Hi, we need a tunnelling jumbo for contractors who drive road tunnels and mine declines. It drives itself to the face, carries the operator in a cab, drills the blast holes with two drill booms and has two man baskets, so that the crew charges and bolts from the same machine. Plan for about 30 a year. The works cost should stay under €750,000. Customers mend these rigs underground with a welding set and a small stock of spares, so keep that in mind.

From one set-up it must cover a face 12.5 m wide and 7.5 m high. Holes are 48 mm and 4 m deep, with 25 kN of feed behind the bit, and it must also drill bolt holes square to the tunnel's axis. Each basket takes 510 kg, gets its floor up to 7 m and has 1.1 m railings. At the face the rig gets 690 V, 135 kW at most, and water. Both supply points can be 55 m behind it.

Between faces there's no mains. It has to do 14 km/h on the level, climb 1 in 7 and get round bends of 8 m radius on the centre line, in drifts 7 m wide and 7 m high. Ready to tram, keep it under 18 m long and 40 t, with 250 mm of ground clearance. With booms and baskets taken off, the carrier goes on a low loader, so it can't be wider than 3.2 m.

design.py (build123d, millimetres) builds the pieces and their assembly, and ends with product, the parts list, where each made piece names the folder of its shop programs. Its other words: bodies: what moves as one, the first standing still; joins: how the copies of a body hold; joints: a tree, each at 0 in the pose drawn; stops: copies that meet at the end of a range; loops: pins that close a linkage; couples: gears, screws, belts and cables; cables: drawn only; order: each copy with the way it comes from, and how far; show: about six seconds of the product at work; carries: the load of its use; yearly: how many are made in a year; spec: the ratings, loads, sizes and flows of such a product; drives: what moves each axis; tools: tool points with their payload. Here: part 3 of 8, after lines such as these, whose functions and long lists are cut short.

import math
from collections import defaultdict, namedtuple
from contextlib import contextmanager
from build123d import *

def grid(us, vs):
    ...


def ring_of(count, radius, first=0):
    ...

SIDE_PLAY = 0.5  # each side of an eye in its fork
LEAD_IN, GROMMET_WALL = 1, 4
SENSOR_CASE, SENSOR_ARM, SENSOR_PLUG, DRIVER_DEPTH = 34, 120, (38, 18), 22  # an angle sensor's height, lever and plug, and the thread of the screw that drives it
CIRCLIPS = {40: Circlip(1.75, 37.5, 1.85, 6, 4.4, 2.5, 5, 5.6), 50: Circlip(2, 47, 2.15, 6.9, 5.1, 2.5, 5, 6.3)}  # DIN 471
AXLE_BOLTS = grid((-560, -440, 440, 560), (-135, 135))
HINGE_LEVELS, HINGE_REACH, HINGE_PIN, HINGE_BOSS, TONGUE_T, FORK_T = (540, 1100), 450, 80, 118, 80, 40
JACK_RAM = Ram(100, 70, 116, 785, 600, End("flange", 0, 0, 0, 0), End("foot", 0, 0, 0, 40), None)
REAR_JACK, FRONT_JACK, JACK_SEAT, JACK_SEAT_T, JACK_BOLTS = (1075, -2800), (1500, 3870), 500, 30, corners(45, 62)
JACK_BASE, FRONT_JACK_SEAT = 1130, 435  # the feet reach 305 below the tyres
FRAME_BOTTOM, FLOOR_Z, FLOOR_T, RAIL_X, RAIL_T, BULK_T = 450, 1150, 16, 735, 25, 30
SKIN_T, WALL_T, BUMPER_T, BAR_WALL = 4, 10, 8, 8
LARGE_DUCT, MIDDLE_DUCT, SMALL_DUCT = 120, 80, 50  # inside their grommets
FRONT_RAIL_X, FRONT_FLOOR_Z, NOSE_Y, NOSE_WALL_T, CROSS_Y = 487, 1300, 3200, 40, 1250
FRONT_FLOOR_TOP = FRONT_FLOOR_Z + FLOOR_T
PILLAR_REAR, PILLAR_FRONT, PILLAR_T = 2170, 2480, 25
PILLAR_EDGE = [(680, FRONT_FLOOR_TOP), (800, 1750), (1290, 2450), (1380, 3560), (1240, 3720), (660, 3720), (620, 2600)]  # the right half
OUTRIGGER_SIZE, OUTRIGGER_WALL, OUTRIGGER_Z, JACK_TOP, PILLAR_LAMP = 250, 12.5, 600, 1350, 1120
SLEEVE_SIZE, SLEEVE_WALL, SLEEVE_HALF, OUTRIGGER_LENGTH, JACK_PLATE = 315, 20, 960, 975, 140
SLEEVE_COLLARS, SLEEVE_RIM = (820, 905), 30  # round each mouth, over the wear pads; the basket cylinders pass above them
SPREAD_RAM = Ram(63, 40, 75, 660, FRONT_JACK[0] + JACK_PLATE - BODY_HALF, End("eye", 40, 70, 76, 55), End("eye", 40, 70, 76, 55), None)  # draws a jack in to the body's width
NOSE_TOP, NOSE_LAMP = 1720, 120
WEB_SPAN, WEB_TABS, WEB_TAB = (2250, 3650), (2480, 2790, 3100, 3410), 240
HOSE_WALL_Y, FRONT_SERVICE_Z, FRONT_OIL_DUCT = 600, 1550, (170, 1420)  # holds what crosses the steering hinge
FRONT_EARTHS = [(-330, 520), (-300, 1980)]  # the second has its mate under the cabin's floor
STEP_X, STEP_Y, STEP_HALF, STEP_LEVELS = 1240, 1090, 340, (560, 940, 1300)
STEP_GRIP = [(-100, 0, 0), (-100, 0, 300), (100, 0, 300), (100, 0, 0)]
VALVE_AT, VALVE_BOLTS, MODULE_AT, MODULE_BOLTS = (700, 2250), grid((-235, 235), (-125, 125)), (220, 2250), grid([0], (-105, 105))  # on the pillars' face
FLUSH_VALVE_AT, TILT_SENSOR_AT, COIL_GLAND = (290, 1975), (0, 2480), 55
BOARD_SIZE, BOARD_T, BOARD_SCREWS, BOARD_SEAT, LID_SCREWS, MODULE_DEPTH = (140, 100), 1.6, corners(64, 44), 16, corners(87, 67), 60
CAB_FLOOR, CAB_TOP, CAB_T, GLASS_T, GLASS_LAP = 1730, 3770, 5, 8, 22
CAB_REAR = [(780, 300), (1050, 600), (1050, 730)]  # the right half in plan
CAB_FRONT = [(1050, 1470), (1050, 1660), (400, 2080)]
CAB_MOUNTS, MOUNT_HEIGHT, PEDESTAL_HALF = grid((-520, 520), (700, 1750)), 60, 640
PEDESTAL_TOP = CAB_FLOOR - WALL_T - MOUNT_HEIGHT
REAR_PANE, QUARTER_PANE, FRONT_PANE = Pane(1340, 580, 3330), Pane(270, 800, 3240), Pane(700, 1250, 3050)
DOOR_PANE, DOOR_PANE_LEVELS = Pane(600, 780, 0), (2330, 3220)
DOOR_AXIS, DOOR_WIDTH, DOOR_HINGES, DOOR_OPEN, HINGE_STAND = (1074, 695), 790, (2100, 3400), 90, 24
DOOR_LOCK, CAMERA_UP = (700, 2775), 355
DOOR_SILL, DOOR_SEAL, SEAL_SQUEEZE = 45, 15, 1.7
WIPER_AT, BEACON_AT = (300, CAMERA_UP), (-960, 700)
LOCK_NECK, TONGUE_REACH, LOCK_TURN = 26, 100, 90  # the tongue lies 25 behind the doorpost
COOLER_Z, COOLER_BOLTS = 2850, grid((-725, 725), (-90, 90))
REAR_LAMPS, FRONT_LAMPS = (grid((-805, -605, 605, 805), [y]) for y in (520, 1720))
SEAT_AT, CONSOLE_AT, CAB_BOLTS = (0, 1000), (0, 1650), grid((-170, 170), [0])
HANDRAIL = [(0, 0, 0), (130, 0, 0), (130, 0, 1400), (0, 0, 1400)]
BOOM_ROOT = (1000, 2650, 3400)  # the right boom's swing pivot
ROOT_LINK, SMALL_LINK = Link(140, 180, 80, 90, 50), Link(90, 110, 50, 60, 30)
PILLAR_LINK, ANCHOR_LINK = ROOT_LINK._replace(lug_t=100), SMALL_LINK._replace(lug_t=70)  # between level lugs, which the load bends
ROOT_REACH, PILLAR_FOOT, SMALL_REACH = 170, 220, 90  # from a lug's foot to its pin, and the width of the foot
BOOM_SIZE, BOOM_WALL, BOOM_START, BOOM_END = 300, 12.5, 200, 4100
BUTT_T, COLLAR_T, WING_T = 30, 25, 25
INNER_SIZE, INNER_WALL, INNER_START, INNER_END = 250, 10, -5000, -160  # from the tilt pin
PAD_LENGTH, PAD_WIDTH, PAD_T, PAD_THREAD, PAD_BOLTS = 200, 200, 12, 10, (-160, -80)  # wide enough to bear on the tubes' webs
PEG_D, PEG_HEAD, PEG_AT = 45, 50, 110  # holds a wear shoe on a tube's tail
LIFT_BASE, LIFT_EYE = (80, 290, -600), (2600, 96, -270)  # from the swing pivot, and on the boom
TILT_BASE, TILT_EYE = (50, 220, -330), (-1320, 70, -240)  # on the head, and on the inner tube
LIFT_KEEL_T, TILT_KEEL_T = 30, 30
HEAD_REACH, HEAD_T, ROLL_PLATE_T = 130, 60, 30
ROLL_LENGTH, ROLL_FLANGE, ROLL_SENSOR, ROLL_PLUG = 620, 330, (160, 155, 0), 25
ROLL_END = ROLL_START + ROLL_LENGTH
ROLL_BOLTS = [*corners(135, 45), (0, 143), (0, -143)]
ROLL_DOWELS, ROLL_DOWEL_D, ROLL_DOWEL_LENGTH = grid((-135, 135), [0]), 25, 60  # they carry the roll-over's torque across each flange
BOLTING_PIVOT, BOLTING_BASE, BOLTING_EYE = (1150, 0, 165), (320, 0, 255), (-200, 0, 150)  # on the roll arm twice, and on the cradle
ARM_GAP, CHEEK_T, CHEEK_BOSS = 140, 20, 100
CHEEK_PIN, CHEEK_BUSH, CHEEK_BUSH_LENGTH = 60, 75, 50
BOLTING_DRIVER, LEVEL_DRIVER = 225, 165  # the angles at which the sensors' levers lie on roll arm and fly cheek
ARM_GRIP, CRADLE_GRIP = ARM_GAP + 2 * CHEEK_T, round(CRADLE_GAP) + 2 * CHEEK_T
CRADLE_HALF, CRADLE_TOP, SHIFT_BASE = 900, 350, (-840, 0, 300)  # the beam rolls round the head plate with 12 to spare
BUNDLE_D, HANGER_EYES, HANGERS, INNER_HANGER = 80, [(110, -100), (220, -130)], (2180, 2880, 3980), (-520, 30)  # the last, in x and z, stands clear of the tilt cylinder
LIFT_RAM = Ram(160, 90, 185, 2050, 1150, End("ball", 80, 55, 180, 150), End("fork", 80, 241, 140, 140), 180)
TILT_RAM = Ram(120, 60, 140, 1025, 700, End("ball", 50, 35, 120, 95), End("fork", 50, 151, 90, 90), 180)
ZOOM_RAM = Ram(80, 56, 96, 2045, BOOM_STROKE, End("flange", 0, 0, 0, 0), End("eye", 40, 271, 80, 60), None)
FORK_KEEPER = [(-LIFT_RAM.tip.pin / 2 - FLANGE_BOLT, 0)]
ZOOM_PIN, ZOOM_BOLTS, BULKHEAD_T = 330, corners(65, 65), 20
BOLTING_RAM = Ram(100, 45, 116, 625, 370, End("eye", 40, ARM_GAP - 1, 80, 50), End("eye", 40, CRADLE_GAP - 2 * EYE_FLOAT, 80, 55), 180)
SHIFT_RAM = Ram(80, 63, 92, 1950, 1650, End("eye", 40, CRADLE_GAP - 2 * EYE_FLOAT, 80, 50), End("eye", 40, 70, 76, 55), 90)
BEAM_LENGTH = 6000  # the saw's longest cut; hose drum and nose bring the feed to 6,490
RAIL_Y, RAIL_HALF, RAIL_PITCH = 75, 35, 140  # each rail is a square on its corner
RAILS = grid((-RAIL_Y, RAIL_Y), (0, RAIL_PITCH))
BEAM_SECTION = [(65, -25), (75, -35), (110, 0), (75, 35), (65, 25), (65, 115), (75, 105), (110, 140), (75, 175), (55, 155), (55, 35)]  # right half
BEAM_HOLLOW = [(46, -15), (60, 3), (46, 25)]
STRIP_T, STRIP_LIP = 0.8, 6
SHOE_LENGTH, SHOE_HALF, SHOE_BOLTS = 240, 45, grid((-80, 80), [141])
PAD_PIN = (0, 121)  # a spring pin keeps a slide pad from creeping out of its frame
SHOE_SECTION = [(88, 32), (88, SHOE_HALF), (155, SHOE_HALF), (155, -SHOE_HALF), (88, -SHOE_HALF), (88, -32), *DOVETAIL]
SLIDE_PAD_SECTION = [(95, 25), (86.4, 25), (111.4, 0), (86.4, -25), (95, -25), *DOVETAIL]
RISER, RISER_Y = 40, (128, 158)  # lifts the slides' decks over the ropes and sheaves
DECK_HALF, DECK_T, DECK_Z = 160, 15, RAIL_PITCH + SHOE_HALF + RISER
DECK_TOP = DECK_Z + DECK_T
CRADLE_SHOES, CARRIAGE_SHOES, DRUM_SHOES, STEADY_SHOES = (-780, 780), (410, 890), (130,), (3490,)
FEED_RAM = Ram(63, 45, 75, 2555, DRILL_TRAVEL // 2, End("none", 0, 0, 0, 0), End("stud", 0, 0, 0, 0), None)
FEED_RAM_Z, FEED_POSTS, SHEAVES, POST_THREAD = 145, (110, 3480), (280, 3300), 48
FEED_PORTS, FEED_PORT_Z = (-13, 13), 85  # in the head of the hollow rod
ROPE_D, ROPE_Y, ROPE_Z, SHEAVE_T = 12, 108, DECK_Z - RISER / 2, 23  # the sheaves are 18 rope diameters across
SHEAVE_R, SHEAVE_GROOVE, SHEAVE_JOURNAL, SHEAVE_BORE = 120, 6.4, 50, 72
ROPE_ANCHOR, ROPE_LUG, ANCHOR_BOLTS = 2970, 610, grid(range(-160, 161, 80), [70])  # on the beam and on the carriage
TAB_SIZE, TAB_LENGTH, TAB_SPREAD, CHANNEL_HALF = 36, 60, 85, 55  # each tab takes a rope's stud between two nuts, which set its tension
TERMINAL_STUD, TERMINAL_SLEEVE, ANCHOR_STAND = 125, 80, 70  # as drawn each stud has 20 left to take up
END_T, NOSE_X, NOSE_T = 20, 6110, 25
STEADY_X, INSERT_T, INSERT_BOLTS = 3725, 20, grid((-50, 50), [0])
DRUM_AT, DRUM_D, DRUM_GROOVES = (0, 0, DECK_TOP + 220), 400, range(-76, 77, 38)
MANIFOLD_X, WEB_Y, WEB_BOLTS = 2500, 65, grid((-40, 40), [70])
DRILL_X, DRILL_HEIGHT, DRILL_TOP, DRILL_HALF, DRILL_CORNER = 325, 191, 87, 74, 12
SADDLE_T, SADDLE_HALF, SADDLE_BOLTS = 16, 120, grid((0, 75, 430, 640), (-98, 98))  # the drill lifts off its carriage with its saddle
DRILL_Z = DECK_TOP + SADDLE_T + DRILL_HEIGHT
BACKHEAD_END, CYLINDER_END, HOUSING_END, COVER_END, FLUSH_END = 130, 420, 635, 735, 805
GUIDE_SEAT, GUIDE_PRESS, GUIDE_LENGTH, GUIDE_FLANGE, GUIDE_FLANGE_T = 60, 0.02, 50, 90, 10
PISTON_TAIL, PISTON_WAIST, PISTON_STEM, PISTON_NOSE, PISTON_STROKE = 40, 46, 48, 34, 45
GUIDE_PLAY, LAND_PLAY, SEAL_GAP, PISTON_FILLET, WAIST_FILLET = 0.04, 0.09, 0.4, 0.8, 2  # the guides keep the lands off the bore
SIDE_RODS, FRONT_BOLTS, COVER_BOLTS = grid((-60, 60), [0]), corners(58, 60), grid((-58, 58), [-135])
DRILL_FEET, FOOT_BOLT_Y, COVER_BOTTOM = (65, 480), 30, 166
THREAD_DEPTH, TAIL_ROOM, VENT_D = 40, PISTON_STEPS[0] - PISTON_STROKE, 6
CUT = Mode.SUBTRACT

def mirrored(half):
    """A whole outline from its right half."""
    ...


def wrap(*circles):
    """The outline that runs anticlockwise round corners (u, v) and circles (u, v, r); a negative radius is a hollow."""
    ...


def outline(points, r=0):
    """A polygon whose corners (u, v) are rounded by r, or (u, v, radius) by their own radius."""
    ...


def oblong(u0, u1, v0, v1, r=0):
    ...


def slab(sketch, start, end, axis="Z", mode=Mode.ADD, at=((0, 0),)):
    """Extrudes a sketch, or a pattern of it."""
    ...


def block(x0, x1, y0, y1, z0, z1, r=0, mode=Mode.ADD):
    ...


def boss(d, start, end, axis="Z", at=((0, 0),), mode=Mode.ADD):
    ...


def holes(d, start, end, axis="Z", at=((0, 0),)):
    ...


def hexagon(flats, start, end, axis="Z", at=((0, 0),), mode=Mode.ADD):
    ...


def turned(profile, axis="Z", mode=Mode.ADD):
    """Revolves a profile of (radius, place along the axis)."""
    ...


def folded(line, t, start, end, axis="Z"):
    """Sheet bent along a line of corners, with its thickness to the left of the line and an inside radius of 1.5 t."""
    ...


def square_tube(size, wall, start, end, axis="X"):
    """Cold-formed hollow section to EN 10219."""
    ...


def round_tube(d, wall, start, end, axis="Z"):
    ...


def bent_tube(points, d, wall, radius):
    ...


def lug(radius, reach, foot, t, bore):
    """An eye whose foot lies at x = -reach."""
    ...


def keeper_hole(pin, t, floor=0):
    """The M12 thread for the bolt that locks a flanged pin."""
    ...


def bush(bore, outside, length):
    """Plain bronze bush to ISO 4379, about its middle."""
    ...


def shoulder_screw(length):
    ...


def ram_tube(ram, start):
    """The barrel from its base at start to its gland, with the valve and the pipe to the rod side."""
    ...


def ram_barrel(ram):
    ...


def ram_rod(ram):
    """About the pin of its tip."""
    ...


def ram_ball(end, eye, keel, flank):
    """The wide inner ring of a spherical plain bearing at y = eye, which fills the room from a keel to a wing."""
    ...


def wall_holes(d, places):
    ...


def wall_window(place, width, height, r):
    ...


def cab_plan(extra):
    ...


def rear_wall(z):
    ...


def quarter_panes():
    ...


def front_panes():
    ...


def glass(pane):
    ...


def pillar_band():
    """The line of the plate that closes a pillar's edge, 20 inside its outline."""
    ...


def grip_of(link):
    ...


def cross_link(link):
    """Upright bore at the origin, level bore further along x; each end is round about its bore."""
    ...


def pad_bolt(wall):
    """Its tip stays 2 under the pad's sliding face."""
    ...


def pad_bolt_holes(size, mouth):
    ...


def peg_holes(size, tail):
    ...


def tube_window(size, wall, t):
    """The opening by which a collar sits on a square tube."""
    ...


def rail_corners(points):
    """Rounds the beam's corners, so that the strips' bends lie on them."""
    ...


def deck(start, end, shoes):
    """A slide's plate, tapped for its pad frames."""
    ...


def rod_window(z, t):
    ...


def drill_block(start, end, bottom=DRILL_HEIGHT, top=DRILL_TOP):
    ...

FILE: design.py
def make_hinge_fork_plate():
    with BuildPart() as piece:
        lug(110, HINGE_REACH, 420, FORK_T, HINGE_PIN)
        keeper_hole(HINGE_PIN, FORK_T)
    return piece.part


def make_axle_seat():
    with BuildPart() as piece:
        block(-610, 610, -190, 190, 0, BULK_T, 20)
        holes(20, 0, BULK_T, at=AXLE_BOLTS)
    return piece.part


def make_front_floor():
    with BuildPart() as piece:
        block(-700, 700, HINGE_REACH, NOSE_Y, 0, FLOOR_T)
        holes(10, 0, FLOOR_T, at=FRONT_EARTHS)
    return piece.part


def make_hose_wall():
    with BuildPart() as piece:
        slab(outline(mirrored([(270, FRONT_FLOOR_TOP), (270, 1480, 40), (80, 1640, 40)])), 0, WALL_T)
        holes(LARGE_DUCT + 2 * GROMMET_WALL, 0, WALL_T, at=[(0, FRONT_SERVICE_Z), *mirrored([FRONT_OIL_DUCT])])
    return piece.part


def make_nose_wall():
    with BuildPart() as piece:
        slab(outline(mirrored([(560, OUTRIGGER_Z - 30), (800, 740), (800, 1150), (680, NOSE_TOP)]), 40), 0, NOSE_WALL_T)
        holes(10, NOSE_TOP - 22, NOSE_TOP, "Y", grid((-NOSE_LAMP, NOSE_LAMP), [NOSE_WALL_T / 2]))
    return piece.part


def make_nose_gusset():
    with BuildPart() as piece:
        slab(outline([(PILLAR_FRONT, FRONT_FLOOR_TOP), (NOSE_Y, FRONT_FLOOR_TOP), (NOSE_Y, 1680), (PILLAR_FRONT, 2000)]), 0, RAIL_T)
    return piece.part


def make_pillar_back():
    with BuildPart() as piece:
        slab(outline(mirrored([PILLAR_EDGE[0], *[(*p, 50) for p in PILLAR_EDGE[1:]]])), 0, PILLAR_T)
        block(-330, 330, 1360, 1800, 0, PILLAR_T, 80, CUT)  # hose way
    return piece.part


def make_pillar_face():
    with BuildPart() as piece:
        add(make_pillar_back())
        for d, (x, z), bolts in ((16, VALVE_AT, VALVE_BOLTS), (8, MODULE_AT, MODULE_BOLTS), (8, FLUSH_VALVE_AT, MODULE_BOLTS)):
            holes(d, 0, PILLAR_T, at=[(side * x + u, z + v) for side in (1, -1) for u, v in bolts])
        holes(8, 0, PILLAR_T, at=[TILT_SENSOR_AT])
        u, v = CHEEK_T / 2 + 1, WEB_TAB / 2 + 1
        slab(oblong(-u, u, -v, v), 0, PILLAR_T, mode=CUT, at=grid((-BOOM_ROOT[0], BOOM_ROOT[0]), WEB_TABS))
    return piece.part


def make_pillar_band():
    with BuildPart() as piece:
        half = (PILLAR_FRONT - PILLAR_REAR) / 2 - PILLAR_T
        folded(pillar_band()[:-1], WALL_T, -half, half, "Y")
        holes(10, 3600, 3800, at=[(PILLAR_LAMP, 0)])
    return piece.part


def make_pillar_saddle():
    with BuildPart() as piece:
        half = (PILLAR_FRONT - PILLAR_REAR) / 2 - PILLAR_T
        (x0, z0), low = pillar_band()[-2:]
        folded(mirrored([(x0, z0 - WALL_T), low]), WALL_T, -half, half, "Y")
    return piece.part


def make_outrigger_beam():
    """Sawn from a box section that is pressed from plate and seam-welded to order."""
    with BuildPart() as piece:
        square_tube(SLEEVE_SIZE, SLEEVE_WALL, -SLEEVE_HALF, SLEEVE_HALF)
        for axis in "YZ":
            holes(11, -SLEEVE_SIZE / 2, SLEEVE_SIZE / 2, axis, mirrored([(SLEEVE_HALF + x, 0) for x in PAD_BOLTS]))
    return piece.part


def make_outrigger_collar():
    with BuildPart() as piece:
        half = SLEEVE_SIZE / 2 + SLEEVE_RIM
        block(-half, half, -half, half, 0, FORK_T, 2 * SLEEVE_WALL + SLEEVE_RIM)
        tube_window(SLEEVE_SIZE, SLEEVE_WALL, FORK_T)
    return piece.part


def make_outrigger_leg():
    with BuildPart() as piece:
        square_tube(OUTRIGGER_SIZE, OUTRIGGER_WALL, 0, OUTRIGGER_LENGTH)
        peg_holes(OUTRIGGER_SIZE, 0)
    return piece.part


def make_outrigger_lug():
    with BuildPart() as piece:
        lug(40, SMALL_REACH + (SLEEVE_SIZE - OUTRIGGER_SIZE) / 2, 120, CHEEK_T, SPREAD_RAM.tip.pin)
    return piece.part


def make_spread_cylinder_barrel():
    with BuildPart() as piece:
        ram_barrel(SPREAD_RAM)
    return piece.part


def make_spread_cylinder_rod():
    with BuildPart() as piece:
        ram_rod(SPREAD_RAM)
    return piece.part


def make_jack_housing():
    with BuildPart() as piece:
        square_tube(OUTRIGGER_SIZE, OUTRIGGER_WALL, FRONT_JACK_SEAT + JACK_SEAT_T, JACK_TOP, "Z")
    return piece.part


def make_jack_seat():
    with BuildPart() as piece:
        block(-JACK_PLATE, JACK_PLATE, -JACK_PLATE, JACK_PLATE, 0, JACK_SEAT_T, 30)
        holes(JACK_RAM.tube + 4, 0, JACK_SEAT_T)
        holes(16, 0, JACK_SEAT_T, at=JACK_BOLTS)
    return piece.part


def make_jack_cap():
    with BuildPart() as piece:
        block(-JACK_PLATE, JACK_PLATE, -JACK_PLATE, JACK_PLATE, 0, WALL_T, 30)
        holes(50, 0, WALL_T)  # hose way
    return piece.part


def make_step_stringer():
    with BuildPart() as piece:
        inner = FRONT_RAIL_X + RAIL_T
        slab(outline([(inner, 700), (950, 480, 30), (STEP_X, 480, 30), (STEP_X, FRONT_FLOOR_Z), (inner, FRONT_FLOOR_Z)]), 0, WALL_T)
    return piece.part


def make_step_tread():
    with BuildPart() as piece:
        folded([(0, -50), (0, 0), (-260, 0), (-260, -50)], SKIN_T, -STEP_HALF, STEP_HALF, "Y")
        holes(40, -SKIN_T, 0, at=grid((-175, -85), range(-270, 271, 90)))
    return piece.part


def make_step_grip():
    with BuildPart() as piece:
        bent_tube(STEP_GRIP, 26, 3, 60)
    return piece.part


def make_valve_bank():
    with BuildPart() as piece:
        block(-260, 260, -150, 150, 0, 20, 10)
        block(-260, 260, -100, 100, 20, 190, 6)
        slab(oblong(-22, 22, -165, 165, 5), 70, 150, at=grid(range(-175, 176, 50), [0]))  # solenoids
        holes(17.5, 0, 20, at=VALVE_BOLTS)
    return piece.part


def make_flushing_valve():
    with BuildPart() as piece:
        block(-25, 25, -120, 120, 0, 4, 8)
        block(-90, 90, -60, 30, 0, 70, 6)
        slab(oblong(-20, 20, 30, 80, 5), 15, 60, at=grid((-55, 0, 55), [0]))  # solenoids
        holes(9, 0, 4, at=MODULE_BOLTS)
    return piece.part


def make_tilt_sensor():
    with BuildPart() as piece:
        block(-35, 35, -30, 30, 0, 32, 6)
        boss(8, -12, 0)
    return piece.part


def make_module_box():
    with BuildPart() as piece:
        block(-95, 95, -75, 75, 0, MODULE_DEPTH, 8)
        block(-25, 25, -120, 120, 0, 4, 8)
        block(-91, 91, -71, 71, 4, MODULE_DEPTH, 4, CUT)
        boss(12, 4, MODULE_DEPTH, at=LID_SCREWS)
        boss(7, 4, BOARD_SEAT, at=BOARD_SCREWS)
        holes(4, MODULE_DEPTH - 12, MODULE_DEPTH, at=LID_SCREWS)
        holes(3, 6, BOARD_SEAT, at=BOARD_SCREWS)
        holes(9, 0, 4, at=MODULE_BOLTS)
        for start, end in ((-112, -91), (91, 112)):  # cable glands
            hexagon(20, start, end, "X", [(0, 30)])
        holes(10, -112, 112, "X", [(0, 30)])
        for start, end in ((-92, -71), (71, 92)):  # for the coils' leads
            hexagon(20, start, end, "Y", [(COIL_GLAND, 30)])
        holes(10, -92, 92, "Y", [(COIL_GLAND, 30)])
    return piece.part


def make_module_lid():
    with BuildPart() as piece:
        block(-95, 95, -75, 75, 0, 4, 8)
        holes(4.5, 0, 4, at=LID_SCREWS)
    return piece.part


def make_boom_module_board():
    with BuildPart() as piece:
        block(-BOARD_SIZE[0] / 2, BOARD_SIZE[0] / 2, -BOARD_SIZE[1] / 2, BOARD_SIZE[1] / 2, 0, BOARD_T)
        holes(3.2, 0, BOARD_T, at=BOARD_SCREWS)
    return piece.part


def make_work_lamp():
    with BuildPart() as piece:
        turned([(0, -14), (5, -14), (5, 0), (24, 0), (24, 8), (12, 14), (12, 50), (0, 50)])
        slab(oblong(-80, 80, 40, 170, 22), -30, 36, "Y")
        slab(oblong(-3, 3, 55, 155), -48, -30, "Y", at=grid(range(-54, 55, 18), [0]))
    return piece.part


def make_work_lamp_lens():
    with BuildPart() as piece:
        slab(oblong(-70, 70, 50, 160, 16), 36, 42, "Y")
    return piece.part


# ---- Cabin


def make_cabin_pedestal():
    with BuildPart() as piece:
        folded(mirrored([(PEDESTAL_HALF, FRONT_FLOOR_TOP), (PEDESTAL_HALF, PEDESTAL_TOP)]), WALL_T, 560, 1900, "Y")
        holes(17.5, PEDESTAL_TOP - WALL_T, PEDESTAL_TOP, at=CAB_MOUNTS)
        holes(MIDDLE_DUCT + 2 * GROMMET_WALL, PEDESTAL_TOP - WALL_T, PEDESTAL_TOP, at=[CONSOLE_AT])
    return piece.part


def make_cabin_isolator():
    with BuildPart() as piece:
        turned([(0, -29), (8, -29), (8, 0), (60, 0), (60, 6), (52, 30), (60, 54), (60, MOUNT_HEIGHT), (8, MOUNT_HEIGHT), (8, MOUNT_HEIGHT - 34), (0, MOUNT_HEIGHT - 34)])
    return piece.part


def make_cabin_floor():
    with BuildPart() as piece:
        slab(cab_plan(0), 0, WALL_T)
        holes(17.5, 0, WALL_T, at=CAB_MOUNTS)
        holes(10, 0, WALL_T, at=[(x + u, y + v) for x, y in (SEAT_AT, CONSOLE_AT) for u, v in CAB_BOLTS] + FRONT_EARTHS[1:])
        holes(80, 0, WALL_T, at=[CONSOLE_AT])
    return piece.part


def make_cabin_rear_shell():
    with BuildPart() as piece:
        folded(mirrored(CAB_REAR[::-1])[::-1], CAB_T, CAB_FLOOR, CAB_TOP)
        wall_window(rear_wall(REAR_PANE.z), *REAR_PANE[:2], 40)
        for place in quarter_panes():
            wall_window(place, *QUARTER_PANE[:2], 40)
        wall_holes(9, [rear_wall(COOLER_Z) * Pos(*p) for p in COOLER_BOLTS])
        wall_holes(60, [rear_wall(COOLER_Z) * Pos(600, 0), rear_wall(REAR_PANE.z + CAMERA_UP), rear_wall(REAR_PANE.z) * Pos(*WIPER_AT)])  # room for the plugs of cooler, camera and wiper
    return piece.part


def make_cabin_front_shell():
    with BuildPart() as piece:
        folded(mirrored(CAB_FRONT), CAB_T, CAB_FLOOR, CAB_TOP)
        for place in front_panes():
            wall_window(place, *FRONT_PANE[:2], 40)
    return piece.part


def make_rear_window_frame():
    with BuildPart() as piece:
        block(-760, 760, -330, 410, 0, WALL_T, 50)
        wall_window(Location(), *REAR_PANE[:2], 40)
        holes(8, 0, WALL_T, at=[(0, CAMERA_UP), WIPER_AT])
    return piece.part


def make_cabin_roof():
    with BuildPart() as piece:
        slab(cab_plan(35), 0, WALL_T)
        holes(10, 0, WALL_T, at=[*REAR_LAMPS, *FRONT_LAMPS, BEACON_AT])
    return piece.part


def make_lamp_guard():
    with BuildPart() as piece:
        folded(mirrored([(225, 0), (225, 205)]), CAB_T, -70, 70, "Y")
    return piece.part


def make_cabin_door():
    with BuildPart() as piece:
        block(10, 10 + DOOR_WIDTH, CAB_FLOOR + 10, CAB_TOP - 20, 0, CAB_T, 30)
        for z in DOOR_PANE_LEVELS:
            wall_window(Pos(10 + DOOR_WIDTH / 2 + 15, z), *DOOR_PANE[:2], 40)
        holes(17.5, 0, CAB_T, at=[DOOR_LOCK])
    return piece.part


def make_door_sill():
    """One closes the foot of a doorway and one its head."""
    with BuildPart() as piece:
        block(CAB_REAR[-1][1], CAB_FRONT[0][1], 0, DOOR_SILL, 0, CAB_T)
    return piece.part


def make_door_seal():
    with BuildPart() as piece:
        y0, y1, z0, z1 = CAB_REAR[-1][1], CAB_FRONT[0][1], CAB_FLOOR + DOOR_SILL, CAB_TOP - DOOR_SILL
        block(y0, y1, z0, z1, 0, CAB_T + SEAL_SQUEEZE)
        block(y0 + DOOR_SEAL, y1 - DOOR_SEAL, z0 + DOOR_SEAL, z1 - DOOR_SEAL, 0, CAB_T + SEAL_SQUEEZE, mode=CUT)
    return piece.part


def make_door_hinge_leaf():
    with BuildPart() as piece:
        block(-HINGE_STAND, -5, -60, -15, -50, 50)
        for z in (-50, 25.3):
            slab(wrap((-HINGE_STAND, -16), (-5, -16), (0, 0, 13)), z, z + 24.7)
        boss(12, -50, 50)
    return piece.part


def make_door_hinge_strap():
    with BuildPart() as piece:
        slab(wrap((0, 0, 13), (-9, 70), (CAB_T - HINGE_STAND, 70), (CAB_T - HINGE_STAND, 16)), -25, 25)
        block(0, 26, -5, 5, -25, 25)
        holes(12.2, -25, 25)
    return piece.part


def make_door_lock():
    with BuildPart() as piece:
        turned([(5.05, -LOCK_NECK), (8, -LOCK_NECK), (8, 0), (26, 0), (26, 10), (14, 14), (14, 21.8), (5.05, 21.8)])
    return piece.part


def make_door_handle():
    with BuildPart() as piece:
        block(-130, 30, -22, 22, 22, 40, 16)
        boss(10, -LOCK_NECK - 0.2, 22)
        block(-3.5, 3.5, -3.5, 3.5, -LOCK_NECK - 10.2, 0)
    return piece.part


def make_lock_tongue():
    """Its tail is the inside handle."""
    with BuildPart() as piece:
        block(-110, TONGUE_REACH, -16, 16, -LOCK_NECK - 10.2, -LOCK_NECK - 0.2, 8)
        slab(outline(mirrored([(16, -LOCK_NECK - 1), (16, -2 * CAB_T - 6), (6, -2 * CAB_T - 1)])), TONGUE_REACH - 32, TONGUE_REACH - 8, "X")  # ramped nose
        block(-3.5, 3.5, -3.5, 3.5, -LOCK_NECK - 11, 0, mode=CUT)
    return piece.part

def make_handrail():
    with BuildPart() as piece:
        bent_tube(HANDRAIL, 26, 3, 60)
    return piece.part


def make_rear_glass():
    with BuildPart() as piece:
        glass(REAR_PANE)
    return piece.part


def make_quarter_glass():
    with BuildPart() as piece:
        glass(QUARTER_PANE)
    return piece.part


def make_front_glass():
    with BuildPart() as piece:
        glass(FRONT_PANE)
    return piece.part


def make_door_glass():
    with BuildPart() as piece:
        glass(DOOR_PANE)
    return piece.part


def make_cabin_cooler():
    with BuildPart() as piece:
        block(-745, 745, -140, 140, 0, 4, 10)
        block(-700, 700, -140, 140, 4, 170, 20)
        holes(9, 0, 4, at=COOLER_BOLTS)
    return piece.part


def make_cabin_cooler_grilles():
    with BuildPart() as piece:
        fans = grid((-510, -280, -50), [0])
        boss(190, 0, 14, at=fans)
        holes(160, 5, 14, at=fans)
        boss(70, 5, 18, at=fans)
        block(-600, 120, -6, 6, 0, 12)
        block(110, 600, -100, 100, 0, 14, 12)
        slab(oblong(130, 580, -10, 10), 5, 14, mode=CUT, at=grid([0], range(-70, 71, 35)))
    return piece.part


def make_rear_camera():
    with BuildPart() as piece:
        block(-110, 110, -28, 28, 12, 70, 10)
        turned([(0, -9), (4, -9), (4, 0), (20, 0), (20, 12), (14, 12), (14, 78), (0, 78)])
    return piece.part


def make_rear_wiper():
    with BuildPart() as piece:
        block(-45, 45, -28, 28, 0, 40, 10)
        boss(8, -9, 0)
        slab(wrap((0, 0, 12), (210, -290, 5)), 40, 46)
        boss(12, 20, 40, at=[(210, -290)])
        slab(wrap((110, -120, 5), (310, -460, 5)), GLASS_T + 0.5, 22)
    return piece.part


def make_beacon():
    with BuildPart() as piece:
        turned([(0, -14), (5, -14), (5, 0), (55, 0), (55, 30), (48, 30), (44, 115, 25), (0, 115)])
    return piece.part


def make_seat():
    with BuildPart() as piece:
        block(-200, 200, -150, 150, 0, 15, 20)
        block(-130, 130, -130, 130, 15, 480, 30)
        slab(outline([(-260, 480), (250, 480), (250, 610), (-150, 590), (-230, 1250), (-340, 1240)], 35), -250, 250, "X")
        for x in (-300, 300):
            block(x - 50, x + 50, -240, 260, 740, 810, 20)
            boss(40, 810, 950, at=[(x, 200)])
        holes(11, 0, 15, at=CAB_BOLTS)
    return piece.part


def make_console():
    with BuildPart() as piece:
        block(-200, 200, -110, 110, 0, 15, 20)
        block(-110, 110, -80, 80, 15, 800, 30)
        slab(outline([(-160, 780), (120, 780), (120, 1230), (70, 1230), (-10, 900), (-160, 850)], 10), -220, 220, "X")
        with Locations(Location((0, -200, 905), (35, 0, 0))):
            Torus(150, 14)
            Box(290, 30, 12)
            Cylinder(22, 130, align=(Align.CENTER, Align.CENTER, Align.MAX))
        boss(40, 850, 905, at=[(190, -70)])
        for x in (-90, 20):  # pedals
            slab(outline([(-230, 0), (-100, 0), (-100, 100), (-115, 100)]), x, x + 70, "X")
        holes(11, 0, 15, at=CAB_BOLTS)
    return piece.part


# ---- Drill booms


def make_root_lug():
    with BuildPart() as piece:
        lug(90, ROOT_REACH, 300, ROOT_LINK.lug_t, ROOT_LINK.pin)
        keeper_hole(ROOT_LINK.pin, ROOT_LINK.lug_t)
    return piece.part


def make_pillar_lug():
    with BuildPart() as piece:
        lug(90, ROOT_REACH, PILLAR_FOOT, PILLAR_LINK.lug_t, PILLAR_LINK.pin)
        keeper_hole(PILLAR_LINK.pin, PILLAR_LINK.lug_t, PILLAR_LINK.lug_t - 30)
    return piece.part


def make_lift_crossbar():
    """Spreads the lift cylinders' push over the pillar's face."""
    with BuildPart() as piece:
        half, height = LIFT_BASE[1] + PILLAR_FOOT / 2 + 15, grip_of(PILLAR_LINK) // 2 + 20
        block(-half, half, -height, height, 0, LIFT_BASE[0], 20)
    return piece.part


def make_wrist_lug():
    with BuildPart() as piece:
        lug(80, HEAD_REACH, 240, ROOT_LINK.lug_t, ROOT_LINK.pin)
        keeper_hole(ROOT_LINK.pin, ROOT_LINK.lug_t)
    return piece.part


def make_tilt_lug():
    with BuildPart() as piece:
        lug(52, HEAD_REACH - TILT_BASE[0], 120, ANCHOR_LINK.lug_t, ANCHOR_LINK.pin)
    return piece.part


def make_small_lug():
    with BuildPart() as piece:
        lug(40, SMALL_REACH, 80, CHEEK_T, SHIFT_RAM.tip.pin)
    return piece.part


def make_main_link():
    with BuildPart() as piece:
        cross_link(ROOT_LINK)
        r = ROOT_LINK.size / 2
        holes(10, r - DRIVER_DEPTH, r, at=[(SENSOR_ARM, 0)])  # for the screws that drive the angle sensors
        for start in (-r, r - DRIVER_DEPTH):
            holes(10, start, start + DRIVER_DEPTH, "Y", [(ROOT_LINK.offset - SENSOR_ARM, 0)])
    return piece.part


def make_small_link():
    with BuildPart() as piece:
        cross_link(SMALL_LINK)
    return piece.part


def make_boom_tube():
    with BuildPart() as piece:
        square_tube(BOOM_SIZE, BOOM_WALL, BOOM_START, BOOM_END)
        pad_bolt_holes(BOOM_SIZE, BOOM_END)
        holes(ZOOM_RAM.tip.pin, -BOOM_SIZE / 2, BOOM_SIZE / 2, "Y", [(ZOOM_PIN, 0)])
    return piece.part


def make_boom_butt():
    with BuildPart() as piece:
        block(-165, 165, -165, 165, 0, BUTT_T, 35)
        holes(70, 0, BUTT_T, at=[(0, 95)])  # hoses of the telescope cylinder
    return piece.part


def make_boom_collar():
    with BuildPart() as piece:
        block(-190, 190, -190, 190, 0, COLLAR_T, 55)
        tube_window(BOOM_SIZE, BOOM_WALL, COLLAR_T)
    return piece.part


def make_boom_wing():
    """Carries the lift cylinders' pin on each flank of the boom."""
    with BuildPart() as piece:
        slab(wrap((0, 0, 90), (190, 300, 50), (-330, 300, 50), (-150, 90, -50)), 0, WING_T)
        holes(LIFT_RAM.base.pin, 0, WING_T)
        keeper_hole(LIFT_RAM.base.pin, WING_T)
    return piece.part


def make_boom_keel():
    with BuildPart() as piece:
        top = -LIFT_EYE[2] - BOOM_SIZE / 2
        slab(wrap((0, 0, 90), (400, top), (-90, top)), 0, LIFT_KEEL_T)
        holes(LIFT_RAM.base.pin, 0, LIFT_KEEL_T)
    return piece.part


def make_hose_hanger():
    """Stands on a tube's flank and carries two hose bundles."""
    with BuildPart() as piece:
        slab(wrap((0, 70), (0, -100), (*HANGER_EYES[0], 65), (*HANGER_EYES[1], 65)), 0, 12)
        holes(BUNDLE_D + 16, 0, 12, at=HANGER_EYES)
    return piece.part


def make_inner_tube():
    with BuildPart() as piece:
        square_tube(INNER_SIZE, INNER_WALL, INNER_START, INNER_END)
        peg_holes(INNER_SIZE, INNER_START)
    return piece.part


def make_inner_bulkhead():
    with BuildPart() as piece:
        block(-120, 120, -120, 120, 0, BULKHEAD_T, 15)
        holes(ZOOM_RAM.tube + 2, 0, BULKHEAD_T)
        holes(16, 0, BULKHEAD_T, at=ZOOM_BOLTS)
    return piece.part


def make_inner_butt():
    with BuildPart() as piece:
        block(-137, 137, -137, 137, 0, BUTT_T, 30)
    return piece.part


def make_inner_wing():
    with BuildPart() as piece:
        slab(wrap((0, 0, 60), (110, 280, 35), (-25, 280, 35)), 0, WING_T)
        holes(TILT_RAM.base.pin, 0, WING_T)
    return piece.part


def make_inner_keel():
    with BuildPart() as piece:
        top = -TILT_EYE[2] - INNER_SIZE / 2
        slab(wrap((0, 0, 60), (90, top), (-60, top)), 0, TILT_KEEL_T)
        holes(TILT_RAM.base.pin, 0, TILT_KEEL_T)
    return piece.part


def make_wear_pad():
    with BuildPart() as piece:
        block(-PAD_LENGTH, 0, -PAD_WIDTH / 2, PAD_WIDTH / 2, -PAD_T / 2, PAD_T / 2)
        holes(10, -PAD_T / 2, PAD_T / 2, at=grid(PAD_BOLTS, [0]))
    return piece.part


def make_pad_bolt():
    with BuildPart() as piece:
        pad_bolt(BOOM_WALL)
    return piece.part


def make_long_pad_bolt():
    with BuildPart() as piece:
        pad_bolt(SLEEVE_WALL)
    return piece.part


def make_wear_shoe():
    with BuildPart() as piece:
        block(-PAD_LENGTH / 2, PAD_LENGTH / 2, -PAD_WIDTH / 2 + 2, PAD_WIDTH / 2 - 2, 0, PAD_T, 12)
        holes(PEG_HEAD, 0, PAD_T)
    return piece.part


def make_shoe_peg():
    """Its press keeps a shoe on while the tube goes in; then its head lies shut in between the two tubes."""
    with BuildPart() as piece:
        r, head, low = PEG_D / 2 + 0.045, PEG_HEAD / 2 + 0.045, -INNER_WALL
        turned([(0, low), (r - LEAD_IN, low), (r, low + LEAD_IN), (r, 0), (head, 0), (head, PAD_T - LEAD_IN), (head - LEAD_IN, PAD_T), (0, PAD_T)])
    return piece.part


def make_head_plate():
    with BuildPart() as piece:
        y, z = TILT_BASE[1] + 38, TILT_BASE[2]
        slab(wrap((0, 0, 180), (-y, z + 100, 30), (-y, z - 100, 30), (y, z - 100, 30), (y, z + 100, 30)), 0, HEAD_T)
        holes(22, 0, HEAD_T, at=ROLL_BOLTS)
        holes(ROLL_DOWEL_D, 0, HEAD_T, at=ROLL_DOWELS)
    return piece.part


def make_roll_plate():
    with BuildPart() as piece:
        boss(ROLL_FLANGE + 20, 0, ROLL_PLATE_T)
        holes(22, 0, ROLL_PLATE_T, at=ROLL_BOLTS)
        holes(ROLL_DOWEL_D, 0, ROLL_PLATE_T, at=ROLL_DOWELS)
    return piece.part


def make_roll_arm():
    with BuildPart() as piece:
        foot, eye = ROLL_END + ROLL_PLATE_T, Vector(BOLTING_PIVOT) + Vector(BOLTING_EYE)
        slab(wrap((foot, -120), (foot + 70, -120), (*BOLTING_PIVOT[::2], 70), (eye.X, eye.Z, -48), (foot, 250, 50), (*BOLTING_BASE[::2], 50), (foot - 15, 170, -15)), 0, CHEEK_T)
        holes(CHEEK_BOSS + 0.1, 0, CHEEK_T, at=[BOLTING_PIVOT[::2]])
        holes(BOLTING_RAM.base.pin, 0, CHEEK_T, at=[BOLTING_BASE[::2]])
        holes(10, 0, CHEEK_T, at=[(BOLTING_PIVOT[0] + u, BOLTING_PIVOT[2] + v) for u, v in ring_of(1, SENSOR_ARM, BOLTING_DRIVER)])
    return piece.part


def make_cheek_boss():
    """It runs through both cheeks, so that its two bushes lie in one bore."""
    with BuildPart() as piece:
        bush(CHEEK_BUSH, CHEEK_BOSS, ARM_GRIP)
    return piece.part


def make_cradle_cheek():
    with BuildPart() as piece:
        slab(wrap((0, 0, 85), (CRADLE_HALF - 30, CRADLE_TOP - 40, 30), (CRADLE_HALF, CRADLE_TOP), (-CRADLE_HALF, CRADLE_TOP), (40 - CRADLE_HALF, CRADLE_TOP - 65, 40)), 0, CHEEK_T)
        holes(CHEEK_PIN, 0, CHEEK_T)
        keeper_hole(CHEEK_PIN, CHEEK_T)
        holes(40, 0, CHEEK_T, at=[BOLTING_EYE[::2], SHIFT_BASE[::2]])
        slab(wrap((220, 170, 80), (500, 235, 40)), 0, CHEEK_T, mode=CUT)
    return piece.part


def make_cradle_deck():
    with BuildPart() as piece:
        deck(-CRADLE_HALF - 20, CRADLE_HALF + 20, CRADLE_SHOES)
    return piece.part


def make_lift_cylinder_barrel():
    with BuildPart() as piece:
        ram_barrel(LIFT_RAM)
    return piece.part


def make_lift_cylinder_rod():
    with BuildPart() as piece:
        ram_rod(LIFT_RAM)
        holes(12, -LIFT_RAM.tip.width / 2, LIFT_RAM.tip.width / 2, "Y", FORK_KEEPER)
    return piece.part


def make_lift_cylinder_ball():
    with BuildPart() as piece:
        ram_ball(LIFT_RAM.base, LIFT_EYE[1], LIFT_KEEL_T / 2, BOOM_SIZE / 2)
    return piece.part


def make_tilt_cylinder_barrel():
    with BuildPart() as piece:
        ram_barrel(TILT_RAM)
    return piece.part


def make_tilt_cylinder_rod():
    with BuildPart() as piece:
        ram_rod(TILT_RAM)
    return piece.part


def make_tilt_cylinder_ball():
    with BuildPart() as piece:
        ram_ball(TILT_RAM.base, TILT_EYE[1], TILT_KEEL_T / 2, INNER_SIZE / 2)
    return piece.part


def make_telescope_cylinder_barrel():
    """Bolted on by the flange at its gland."""
    with BuildPart() as piece:
        gland = ram_tube(ZOOM_RAM, 0)
        slab(oblong(-90, 90, -90, 90, 25), gland - 40, gland - 20, "X")
        holes(ZOOM_RAM.rod + 0.2, gland - 40, gland, "X")
        holes(17.5, gland - 40, gland - 20, "X", ZOOM_BOLTS)
    return piece.part


def make_telescope_cylinder_rod():
    with BuildPart() as piece:
        ram_rod(ZOOM_RAM)
    return piece.part


def make_bolting_cylinder_barrel():
    with BuildPart() as piece:
        ram_barrel(BOLTING_RAM)
    return piece.part


def make_bolting_cylinder_rod():
    with BuildPart() as piece:
        ram_rod(BOLTING_RAM)
    return piece.part


def make_shift_cylinder_barrel():
    with BuildPart() as piece:
        ram_barrel(SHIFT_RAM)
    return piece.part


def make_shift_cylinder_rod():
    with BuildPart() as piece:
        ram_rod(SHIFT_RAM)
    return piece.part


def make_roll_actuator_housing():
    with BuildPart() as piece:
        end, (x, y, _) = ROLL_LENGTH - 41, ROLL_SENSOR
        turned([(0, 0), (ROLL_FLANGE / 2, 0), (ROLL_FLANGE / 2, 45), (133, 60), (133, end - 110), (150, end - 95), (150, end), (85.1, end), (85.1, end - 60), (112.6, end - 60), (112.6, 60), (0, 60)], "X")
        block(x - 40, x + 40, 120, y, -35, 35)  # its own angle sensor reads the shaft
        block(170, 330, -55, 55, -y, -118)  # valve block
        holes(20, 0, 38, "X", ROLL_BOLTS)
        holes(ROLL_DOWEL_D, 0, ROLL_DOWEL_LENGTH / 2, "X", ROLL_DOWELS)
        boss(20, y, y + ROLL_PLUG, "Y", [(x, 0)])
    return piece.part


def make_roll_actuator_shaft():
    with BuildPart() as piece:
        end, r = ROLL_LENGTH - 40, 112.5
        turned([(0, 60.5), (r, 60.5), (r, 110), (55, 110), (55, 240), (r, 240), (r, 330), (55, 330), (55, end - 110), (r, end - 110), (r, end - 61.5), (85, end - 61.5), (85, end),
                (ROLL_FLANGE / 2, end), (ROLL_FLANGE / 2, ROLL_LENGTH), (0, ROLL_LENGTH)], "X")  # rear bearing, piston sleeve, front bearing and output flange
        holes(20, ROLL_LENGTH - 38, ROLL_LENGTH, "X", ROLL_BOLTS)
        holes(ROLL_DOWEL_D, ROLL_LENGTH - ROLL_DOWEL_LENGTH / 2, ROLL_LENGTH, "X", ROLL_DOWELS)
    return piece.part


def make_roll_dowel():
    with BuildPart() as piece:
        boss(ROLL_DOWEL_D, -ROLL_DOWEL_LENGTH / 2, ROLL_DOWEL_LENGTH / 2)
        chamfer(piece.edges().filter_by(GeomType.CIRCLE), LEAD_IN)
    return piece.part


def make_angle_sensor():
    with BuildPart() as piece:
        turned([(0, -15), (6, -15), (6, 0), (26, 0), (26, SENSOR_CASE - 2), (24, SENSOR_CASE), (5.05, SENSOR_CASE), (5.05, 26), (10.1, 26), (10.1, 16), (0, 16)])
        boss(14, 20, SENSOR_PLUG[0], "X", [(0, SENSOR_PLUG[1])])
    return piece.part


def make_angle_sensor_lever():
    with BuildPart() as piece:
        turned([(0, 16.1), (10, 16.1), (10, 25.9), (5, 25.9), (5, SENSOR_CASE + 2), (0, SENSOR_CASE + 2)])
        slab(wrap((0, 0, 15), (SENSOR_ARM, 0, 12)), SENSOR_CASE + 2, SENSOR_CASE + 10)
        holes(11.95, SENSOR_CASE, SENSOR_CASE + 10, at=[(SENSOR_ARM, 0)])  # a rubber bush grips the screw and takes up the pin's play; it is drawn as part of the lever
    return piece.part


def make_short_sensor_driver():
    with BuildPart() as piece:
        shoulder_screw(110)
    return piece.part


def make_long_sensor_driver():
    with BuildPart() as piece:
        shoulder_screw(160)
    return piece.part


# ---- Feeds


def make_feed_beam():
    with BuildPart() as piece:
        slab(outline(mirrored(rail_corners(BEAM_SECTION))), 0, BEAM_LENGTH, "X")
        slab(outline(mirrored(BEAM_HOLLOW), 4), 0, BEAM_LENGTH, "X", CUT)
        holes(16, 0, 42, "X", RAILS)
        holes(16, BEAM_LENGTH - 42, BEAM_LENGTH, "X", RAILS)
        holes(13.5, -WEB_Y, 0, "Y", [(ROPE_ANCHOR + x, z) for x, z in ANCHOR_BOLTS])
        holes(10, -WEB_Y, WEB_Y, "Y", [(MANIFOLD_X + x, z) for x, z in WEB_BOLTS])
    return piece.part


def make_rail_strip():
    """Its lips hook behind a rail, and the end plates shut it in."""
    with BuildPart() as piece:
        half = RAIL_HALF / math.sqrt(2)
        folded([(-half, half - STRIP_LIP), (-half, half), (half, half), (half, -half), (half - STRIP_LIP, -half)], STRIP_T, 0, BEAM_LENGTH / 2 - 0.2, "X")
    return piece.part


def make_pad_frame():
    """The play on the rail is set by shifting it in its bolt holes."""
    with BuildPart() as piece:
        slab(outline(SHOE_SECTION), -SHOE_LENGTH / 2, SHOE_LENGTH / 2, "X")
        holes(13.5, -SHOE_HALF, SHOE_HALF, at=SHOE_BOLTS)
        holes(10, -SHOE_HALF, SHOE_HALF, at=[PAD_PIN])
    return piece.part


def make_deck_riser():
    with BuildPart() as piece:
        block(-SHOE_LENGTH / 2, SHOE_LENGTH / 2, *RISER_Y, -SHOE_HALF - RISER, -SHOE_HALF)
        holes(13.5, -SHOE_HALF - RISER, 0, at=SHOE_BOLTS)
    return piece.part


def make_slide_pad():
    with BuildPart() as piece:
        slab(outline(SLIDE_PAD_SECTION), -SHOE_LENGTH / 2, SHOE_LENGTH / 2, "X")
        holes(10, -SHOE_HALF, SHOE_HALF, at=[PAD_PIN])
    return piece.part


def make_pad_pin():
    with BuildPart() as piece:
        round_tube(10.08, 1.9, -40, 40)  # as sprung into its hole
    return piece.part


def make_beam_rear_plate():
    with BuildPart() as piece:
        block(-120, 120, -50, DECK_Z - 5, 0, END_T, 20)
        holes(17.5, 0, END_T, at=RAILS)
        holes(25, 0, END_T, at=[(0, FEED_RAM_Z)])
        holes(56, 0, END_T, at=[(0, FEED_PORT_Z)])  # the feed cylinder's hoses and sensor lead
    return piece.part


def make_beam_front_plate():
    with BuildPart() as piece:
        slab(outline(mirrored([(75, -165), (120, -40), (120, DECK_Z - 5)]), 20), 0, END_T)
        holes(17.5, 0, END_T, at=RAILS)
    return piece.part


def make_nose_rib():
    with BuildPart() as piece:
        block(BEAM_LENGTH + END_T, NOSE_X, -60, DECK_Z - 20, 0, NOSE_T)
    return piece.part


def make_nose_plate():
    with BuildPart() as piece:
        slab(wrap((-25, -130, 25), (25, -130, 25), (90, 190, -40), (0, DRILL_Z, 95), (-90, 190, -40)), 0, NOSE_T)
        rod_window(DRILL_Z, NOSE_T)
        holes(16, 0, NOSE_T, at=[(0, 230)])
    return piece.part


def make_face_pad():
    with BuildPart() as piece:
        turned([(0, -22), (8, -22), (8, 0), (62.5, 0), (62.5, 20), (48, 155, 20), (0, 155)])
    return piece.part


def make_centraliser_insert():
    with BuildPart() as piece:
        block(-72, 72, -55, 55, 0, INSERT_T, 25)
        holes(43, 0, INSERT_T)
        holes(13.5, 0, INSERT_T, at=INSERT_BOLTS)
    return piece.part


def make_flange_bolt():
    with BuildPart() as piece:
        turned([(0, -35), (6, -35), (6, 0), (13, 0), (13, 1.8), (9.5, 3.4), (0, 3.4)])
        hexagon(16, 3.4, 11.5)
    return piece.part


def make_carriage_deck():
    with BuildPart() as piece:
        deck(CARRIAGE_SHOES[0] - SHOE_LENGTH / 2, CARRIAGE_SHOES[1] + SHOE_LENGTH / 2, CARRIAGE_SHOES)
        holes(36, 0, DECK_T, at=grid([DRILL_X + x for x in DRILL_FEET], (-FOOT_BOLT_Y, FOOT_BOLT_Y)))  # room for the heads under the saddle
        holes(12, 0, DECK_T, at=[(DRILL_X + x, y) for x, y in SADDLE_BOLTS])
    return piece.part


def make_rope_lug():
    with BuildPart() as piece:
        block(-TAB_LENGTH / 2, TAB_LENGTH / 2, -TAB_SIZE / 2, TAB_SIZE / 2, -TAB_SIZE / 2, DECK_Z - ROPE_Z)
        holes(21, -TAB_LENGTH / 2, TAB_LENGTH / 2, "X")
    return piece.part


def make_rope_anchor():
    with BuildPart() as piece:
        half = ANCHOR_BOLTS[-1][0] + 25
        slab(outline(mirrored([(half, 45), (half, 110), (TAB_SPREAD + TAB_LENGTH / 2 + 15, ROPE_Z + TAB_SIZE / 2)]), 8), 0, DECK_T)
        holes(12, 0, DECK_T, at=ANCHOR_BOLTS)
    return piece.part


def make_rope_tab():
    with BuildPart() as piece:
        block(-TAB_LENGTH / 2, TAB_LENGTH / 2, -TAB_SIZE / 2, ROPE_Y - CHANNEL_HALF, -TAB_SIZE / 2, TAB_SIZE / 2)
        holes(21, -TAB_LENGTH / 2, TAB_LENGTH / 2, "X")
    return piece.part


def make_rope_terminal():
    with BuildPart() as piece:
        turned([(0, -TERMINAL_STUD), (10, -TERMINAL_STUD), (10, 0), (11, 0), (11, TERMINAL_SLEEVE - 8), (7, TERMINAL_SLEEVE), (0, TERMINAL_SLEEVE)])
    return piece.part


def make_drum_deck():
    with BuildPart() as piece:
        deck(-60, DRUM_SHOES[0] + SHOE_LENGTH / 2, DRUM_SHOES)
        holes(17.5, 0, DECK_T, at=[(FEED_POSTS[0] + x, 0) for x in (-25, 25)])
    return piece.part


def make_drum_cheek():
    with BuildPart() as piece:
        slab(wrap((-45, DECK_TOP), (170, DECK_TOP), (*DRUM_AT[::2], 55)), 0, 12)
        holes(40, 0, 12, at=[DRUM_AT[::2]])
    return piece.part


def make_hose_drum():
    with BuildPart() as piece:
        grooves = [p for z in DRUM_GROOVES for p in ((DRUM_D / 2, z - 17), (DRUM_D / 2 - 26, z - 13), (DRUM_D / 2 - 26, z + 13), (DRUM_D / 2, z + 17))]  # their floors are drawn flat
        turned([(20.1, -98), (45, -98), (50, -20), (150, -20), (155, -98), (DRUM_D / 2, -98), *grooves, (DRUM_D / 2, 98), (155, 98), (150, 20), (50, 20), (45, 98), (20.1, 98)])
    return piece.part


def make_hose_manifold():
    with BuildPart() as piece:
        block(-55, 55, -30, 30, 0, 15)
        block(-22, 22, -12, 12, 15, 110)
        block(-50, 50, -55, 55, 110, 210, 8)
        holes(11, 0, 15, at=[(x, 0) for x, _ in WEB_BOLTS])
    return piece.part


def make_steady_deck():
    with BuildPart() as piece:
        deck(STEADY_SHOES[0] - SHOE_LENGTH / 2, NOSE_X - FEED_RAM.stroke, STEADY_SHOES)  # stops on the nose plate
        holes(17.5, 0, DECK_T, at=[(FEED_POSTS[1] + x, 0) for x in (-25, 25)])
    return piece.part


def make_steady_post():
    with BuildPart() as piece:
        slab(wrap((-120, DECK_TOP), (120, DECK_TOP), (0, DRILL_Z, 85)), 0, DECK_T)
        rod_window(DRILL_Z, DECK_T)
    return piece.part


def make_rope_sheave():
    with BuildPart() as piece:
        bush(SHEAVE_BORE, 2 * SHEAVE_R, SHEAVE_T)
        seat = ROPE_Y - ROPE_D / 2 + SHEAVE_GROOVE
        revolve(Plane.XZ * wrap((seat, 0, SHEAVE_GROOVE), (SHEAVE_R + 1, -SHEAVE_GROOVE), (SHEAVE_R + 1, SHEAVE_GROOVE)), Axis.Z, mode=CUT)
    return piece.part


def make_sheave_bearing_outer_ring():
    with BuildPart() as piece:
        bush(58.05, SHEAVE_BORE + 0.03, SHEAVE_T - 1)
        holes(64.05, -7.1, 7.1)
    return piece.part


def make_sheave_bearing_inner_ring():
    with BuildPart() as piece:
        bush(SHEAVE_JOURNAL, 58, SHEAVE_T)
        round_tube(64, 4, -7, 7)  # needles
    return piece.part


def make_feed_cylinder_barrel():
    """Drawn from its base toward the beam's rear. It hangs from the two slides by posts, and oil reaches it through the rod."""
    with BuildPart() as piece:
        ram_tube(FEED_RAM, 0)
        round_tube(FEED_RAM.tube, 6, FEED_RAM.closed - FEED_POSTS[1] - 60, 10, "X")
        seat, clip = ROPE_Z - FEED_RAM_Z - SHEAVE_T / 2, CIRCLIPS[SHEAVE_JOURNAL]
        for x in (FEED_RAM.closed - x for x in FEED_POSTS):
            block(x - 45, x + 45, -16, 16, 33, DECK_Z - FEED_RAM_Z, 10)
            holes(16, POST_THREAD, DECK_Z - FEED_RAM_Z, at=[(x - 25, 0), (x + 25, 0)])
        for journal in ([(FEED_RAM.closed - x, 0)] for x in SHEAVES):
            groove = seat + SHEAVE_T + SIDE_PLAY
            boss(57, 15, seat, at=journal)
            boss(SHEAVE_JOURNAL - 0.02, seat, groove, at=journal)
            boss(clip.groove, groove, groove + clip.slot, at=journal)
            boss(SHEAVE_JOURNAL - 0.02, groove + clip.slot, groove + 5, at=journal)
            holes(FEED_RAM.bore, journal[0][0] - 30, journal[0][0] + 30, "X")
    return piece.part


def make_feed_cylinder_rod():
    with BuildPart() as piece:
        ram_rod(FEED_RAM)
        boss(24, 0, 48, "X")
        low = FEED_PORT_Z - FEED_RAM_Z
        slab(oblong(-30, 30, low - 20, 30, 10), -40, 0, "X")  # port head
        holes(16, -20, 0, "X", grid(FEED_PORTS, [low]))
    return piece.part


# ---- Rock drills


def make_drill_saddle():
    with BuildPart() as piece:
        block(SADDLE_BOLTS[0][0] - 25, SADDLE_BOLTS[-1][0] + 25, -SADDLE_HALF, SADDLE_HALF, 0, SADDLE_T, 20)
        holes(13.5, 0, SADDLE_T, at=SADDLE_BOLTS)
        holes(17.5, 0, SADDLE_T, at=grid(DRILL_FEET, (-FOOT_BOLT_Y, FOOT_BOLT_Y)))
    return piece.part


def make_drill_backhead():
    with BuildPart() as piece:
        drill_block(0, BACKHEAD_END)
        holes(GUIDE_FLANGE, BACKHEAD_END - GUIDE_FLANGE_T, BACKHEAD_END, "X")
        holes(PISTON_TAIL + SEAL_GAP, TAIL_ROOM, BACKHEAD_END, "X")  # its edge backs the rear seal
        holes(VENT_D, 0, TAIL_ROOM, "X")  # vents the room behind the piston's tail
        holes(17.5, 0, BACKHEAD_END, "X", SIDE_RODS)
        holes(16, -DRILL_HEIGHT, THREAD_DEPTH - DRILL_HEIGHT, at=grid(DRILL_FEET[:1], (-FOOT_BOLT_Y, FOOT_BOLT_Y)))
    return piece.part
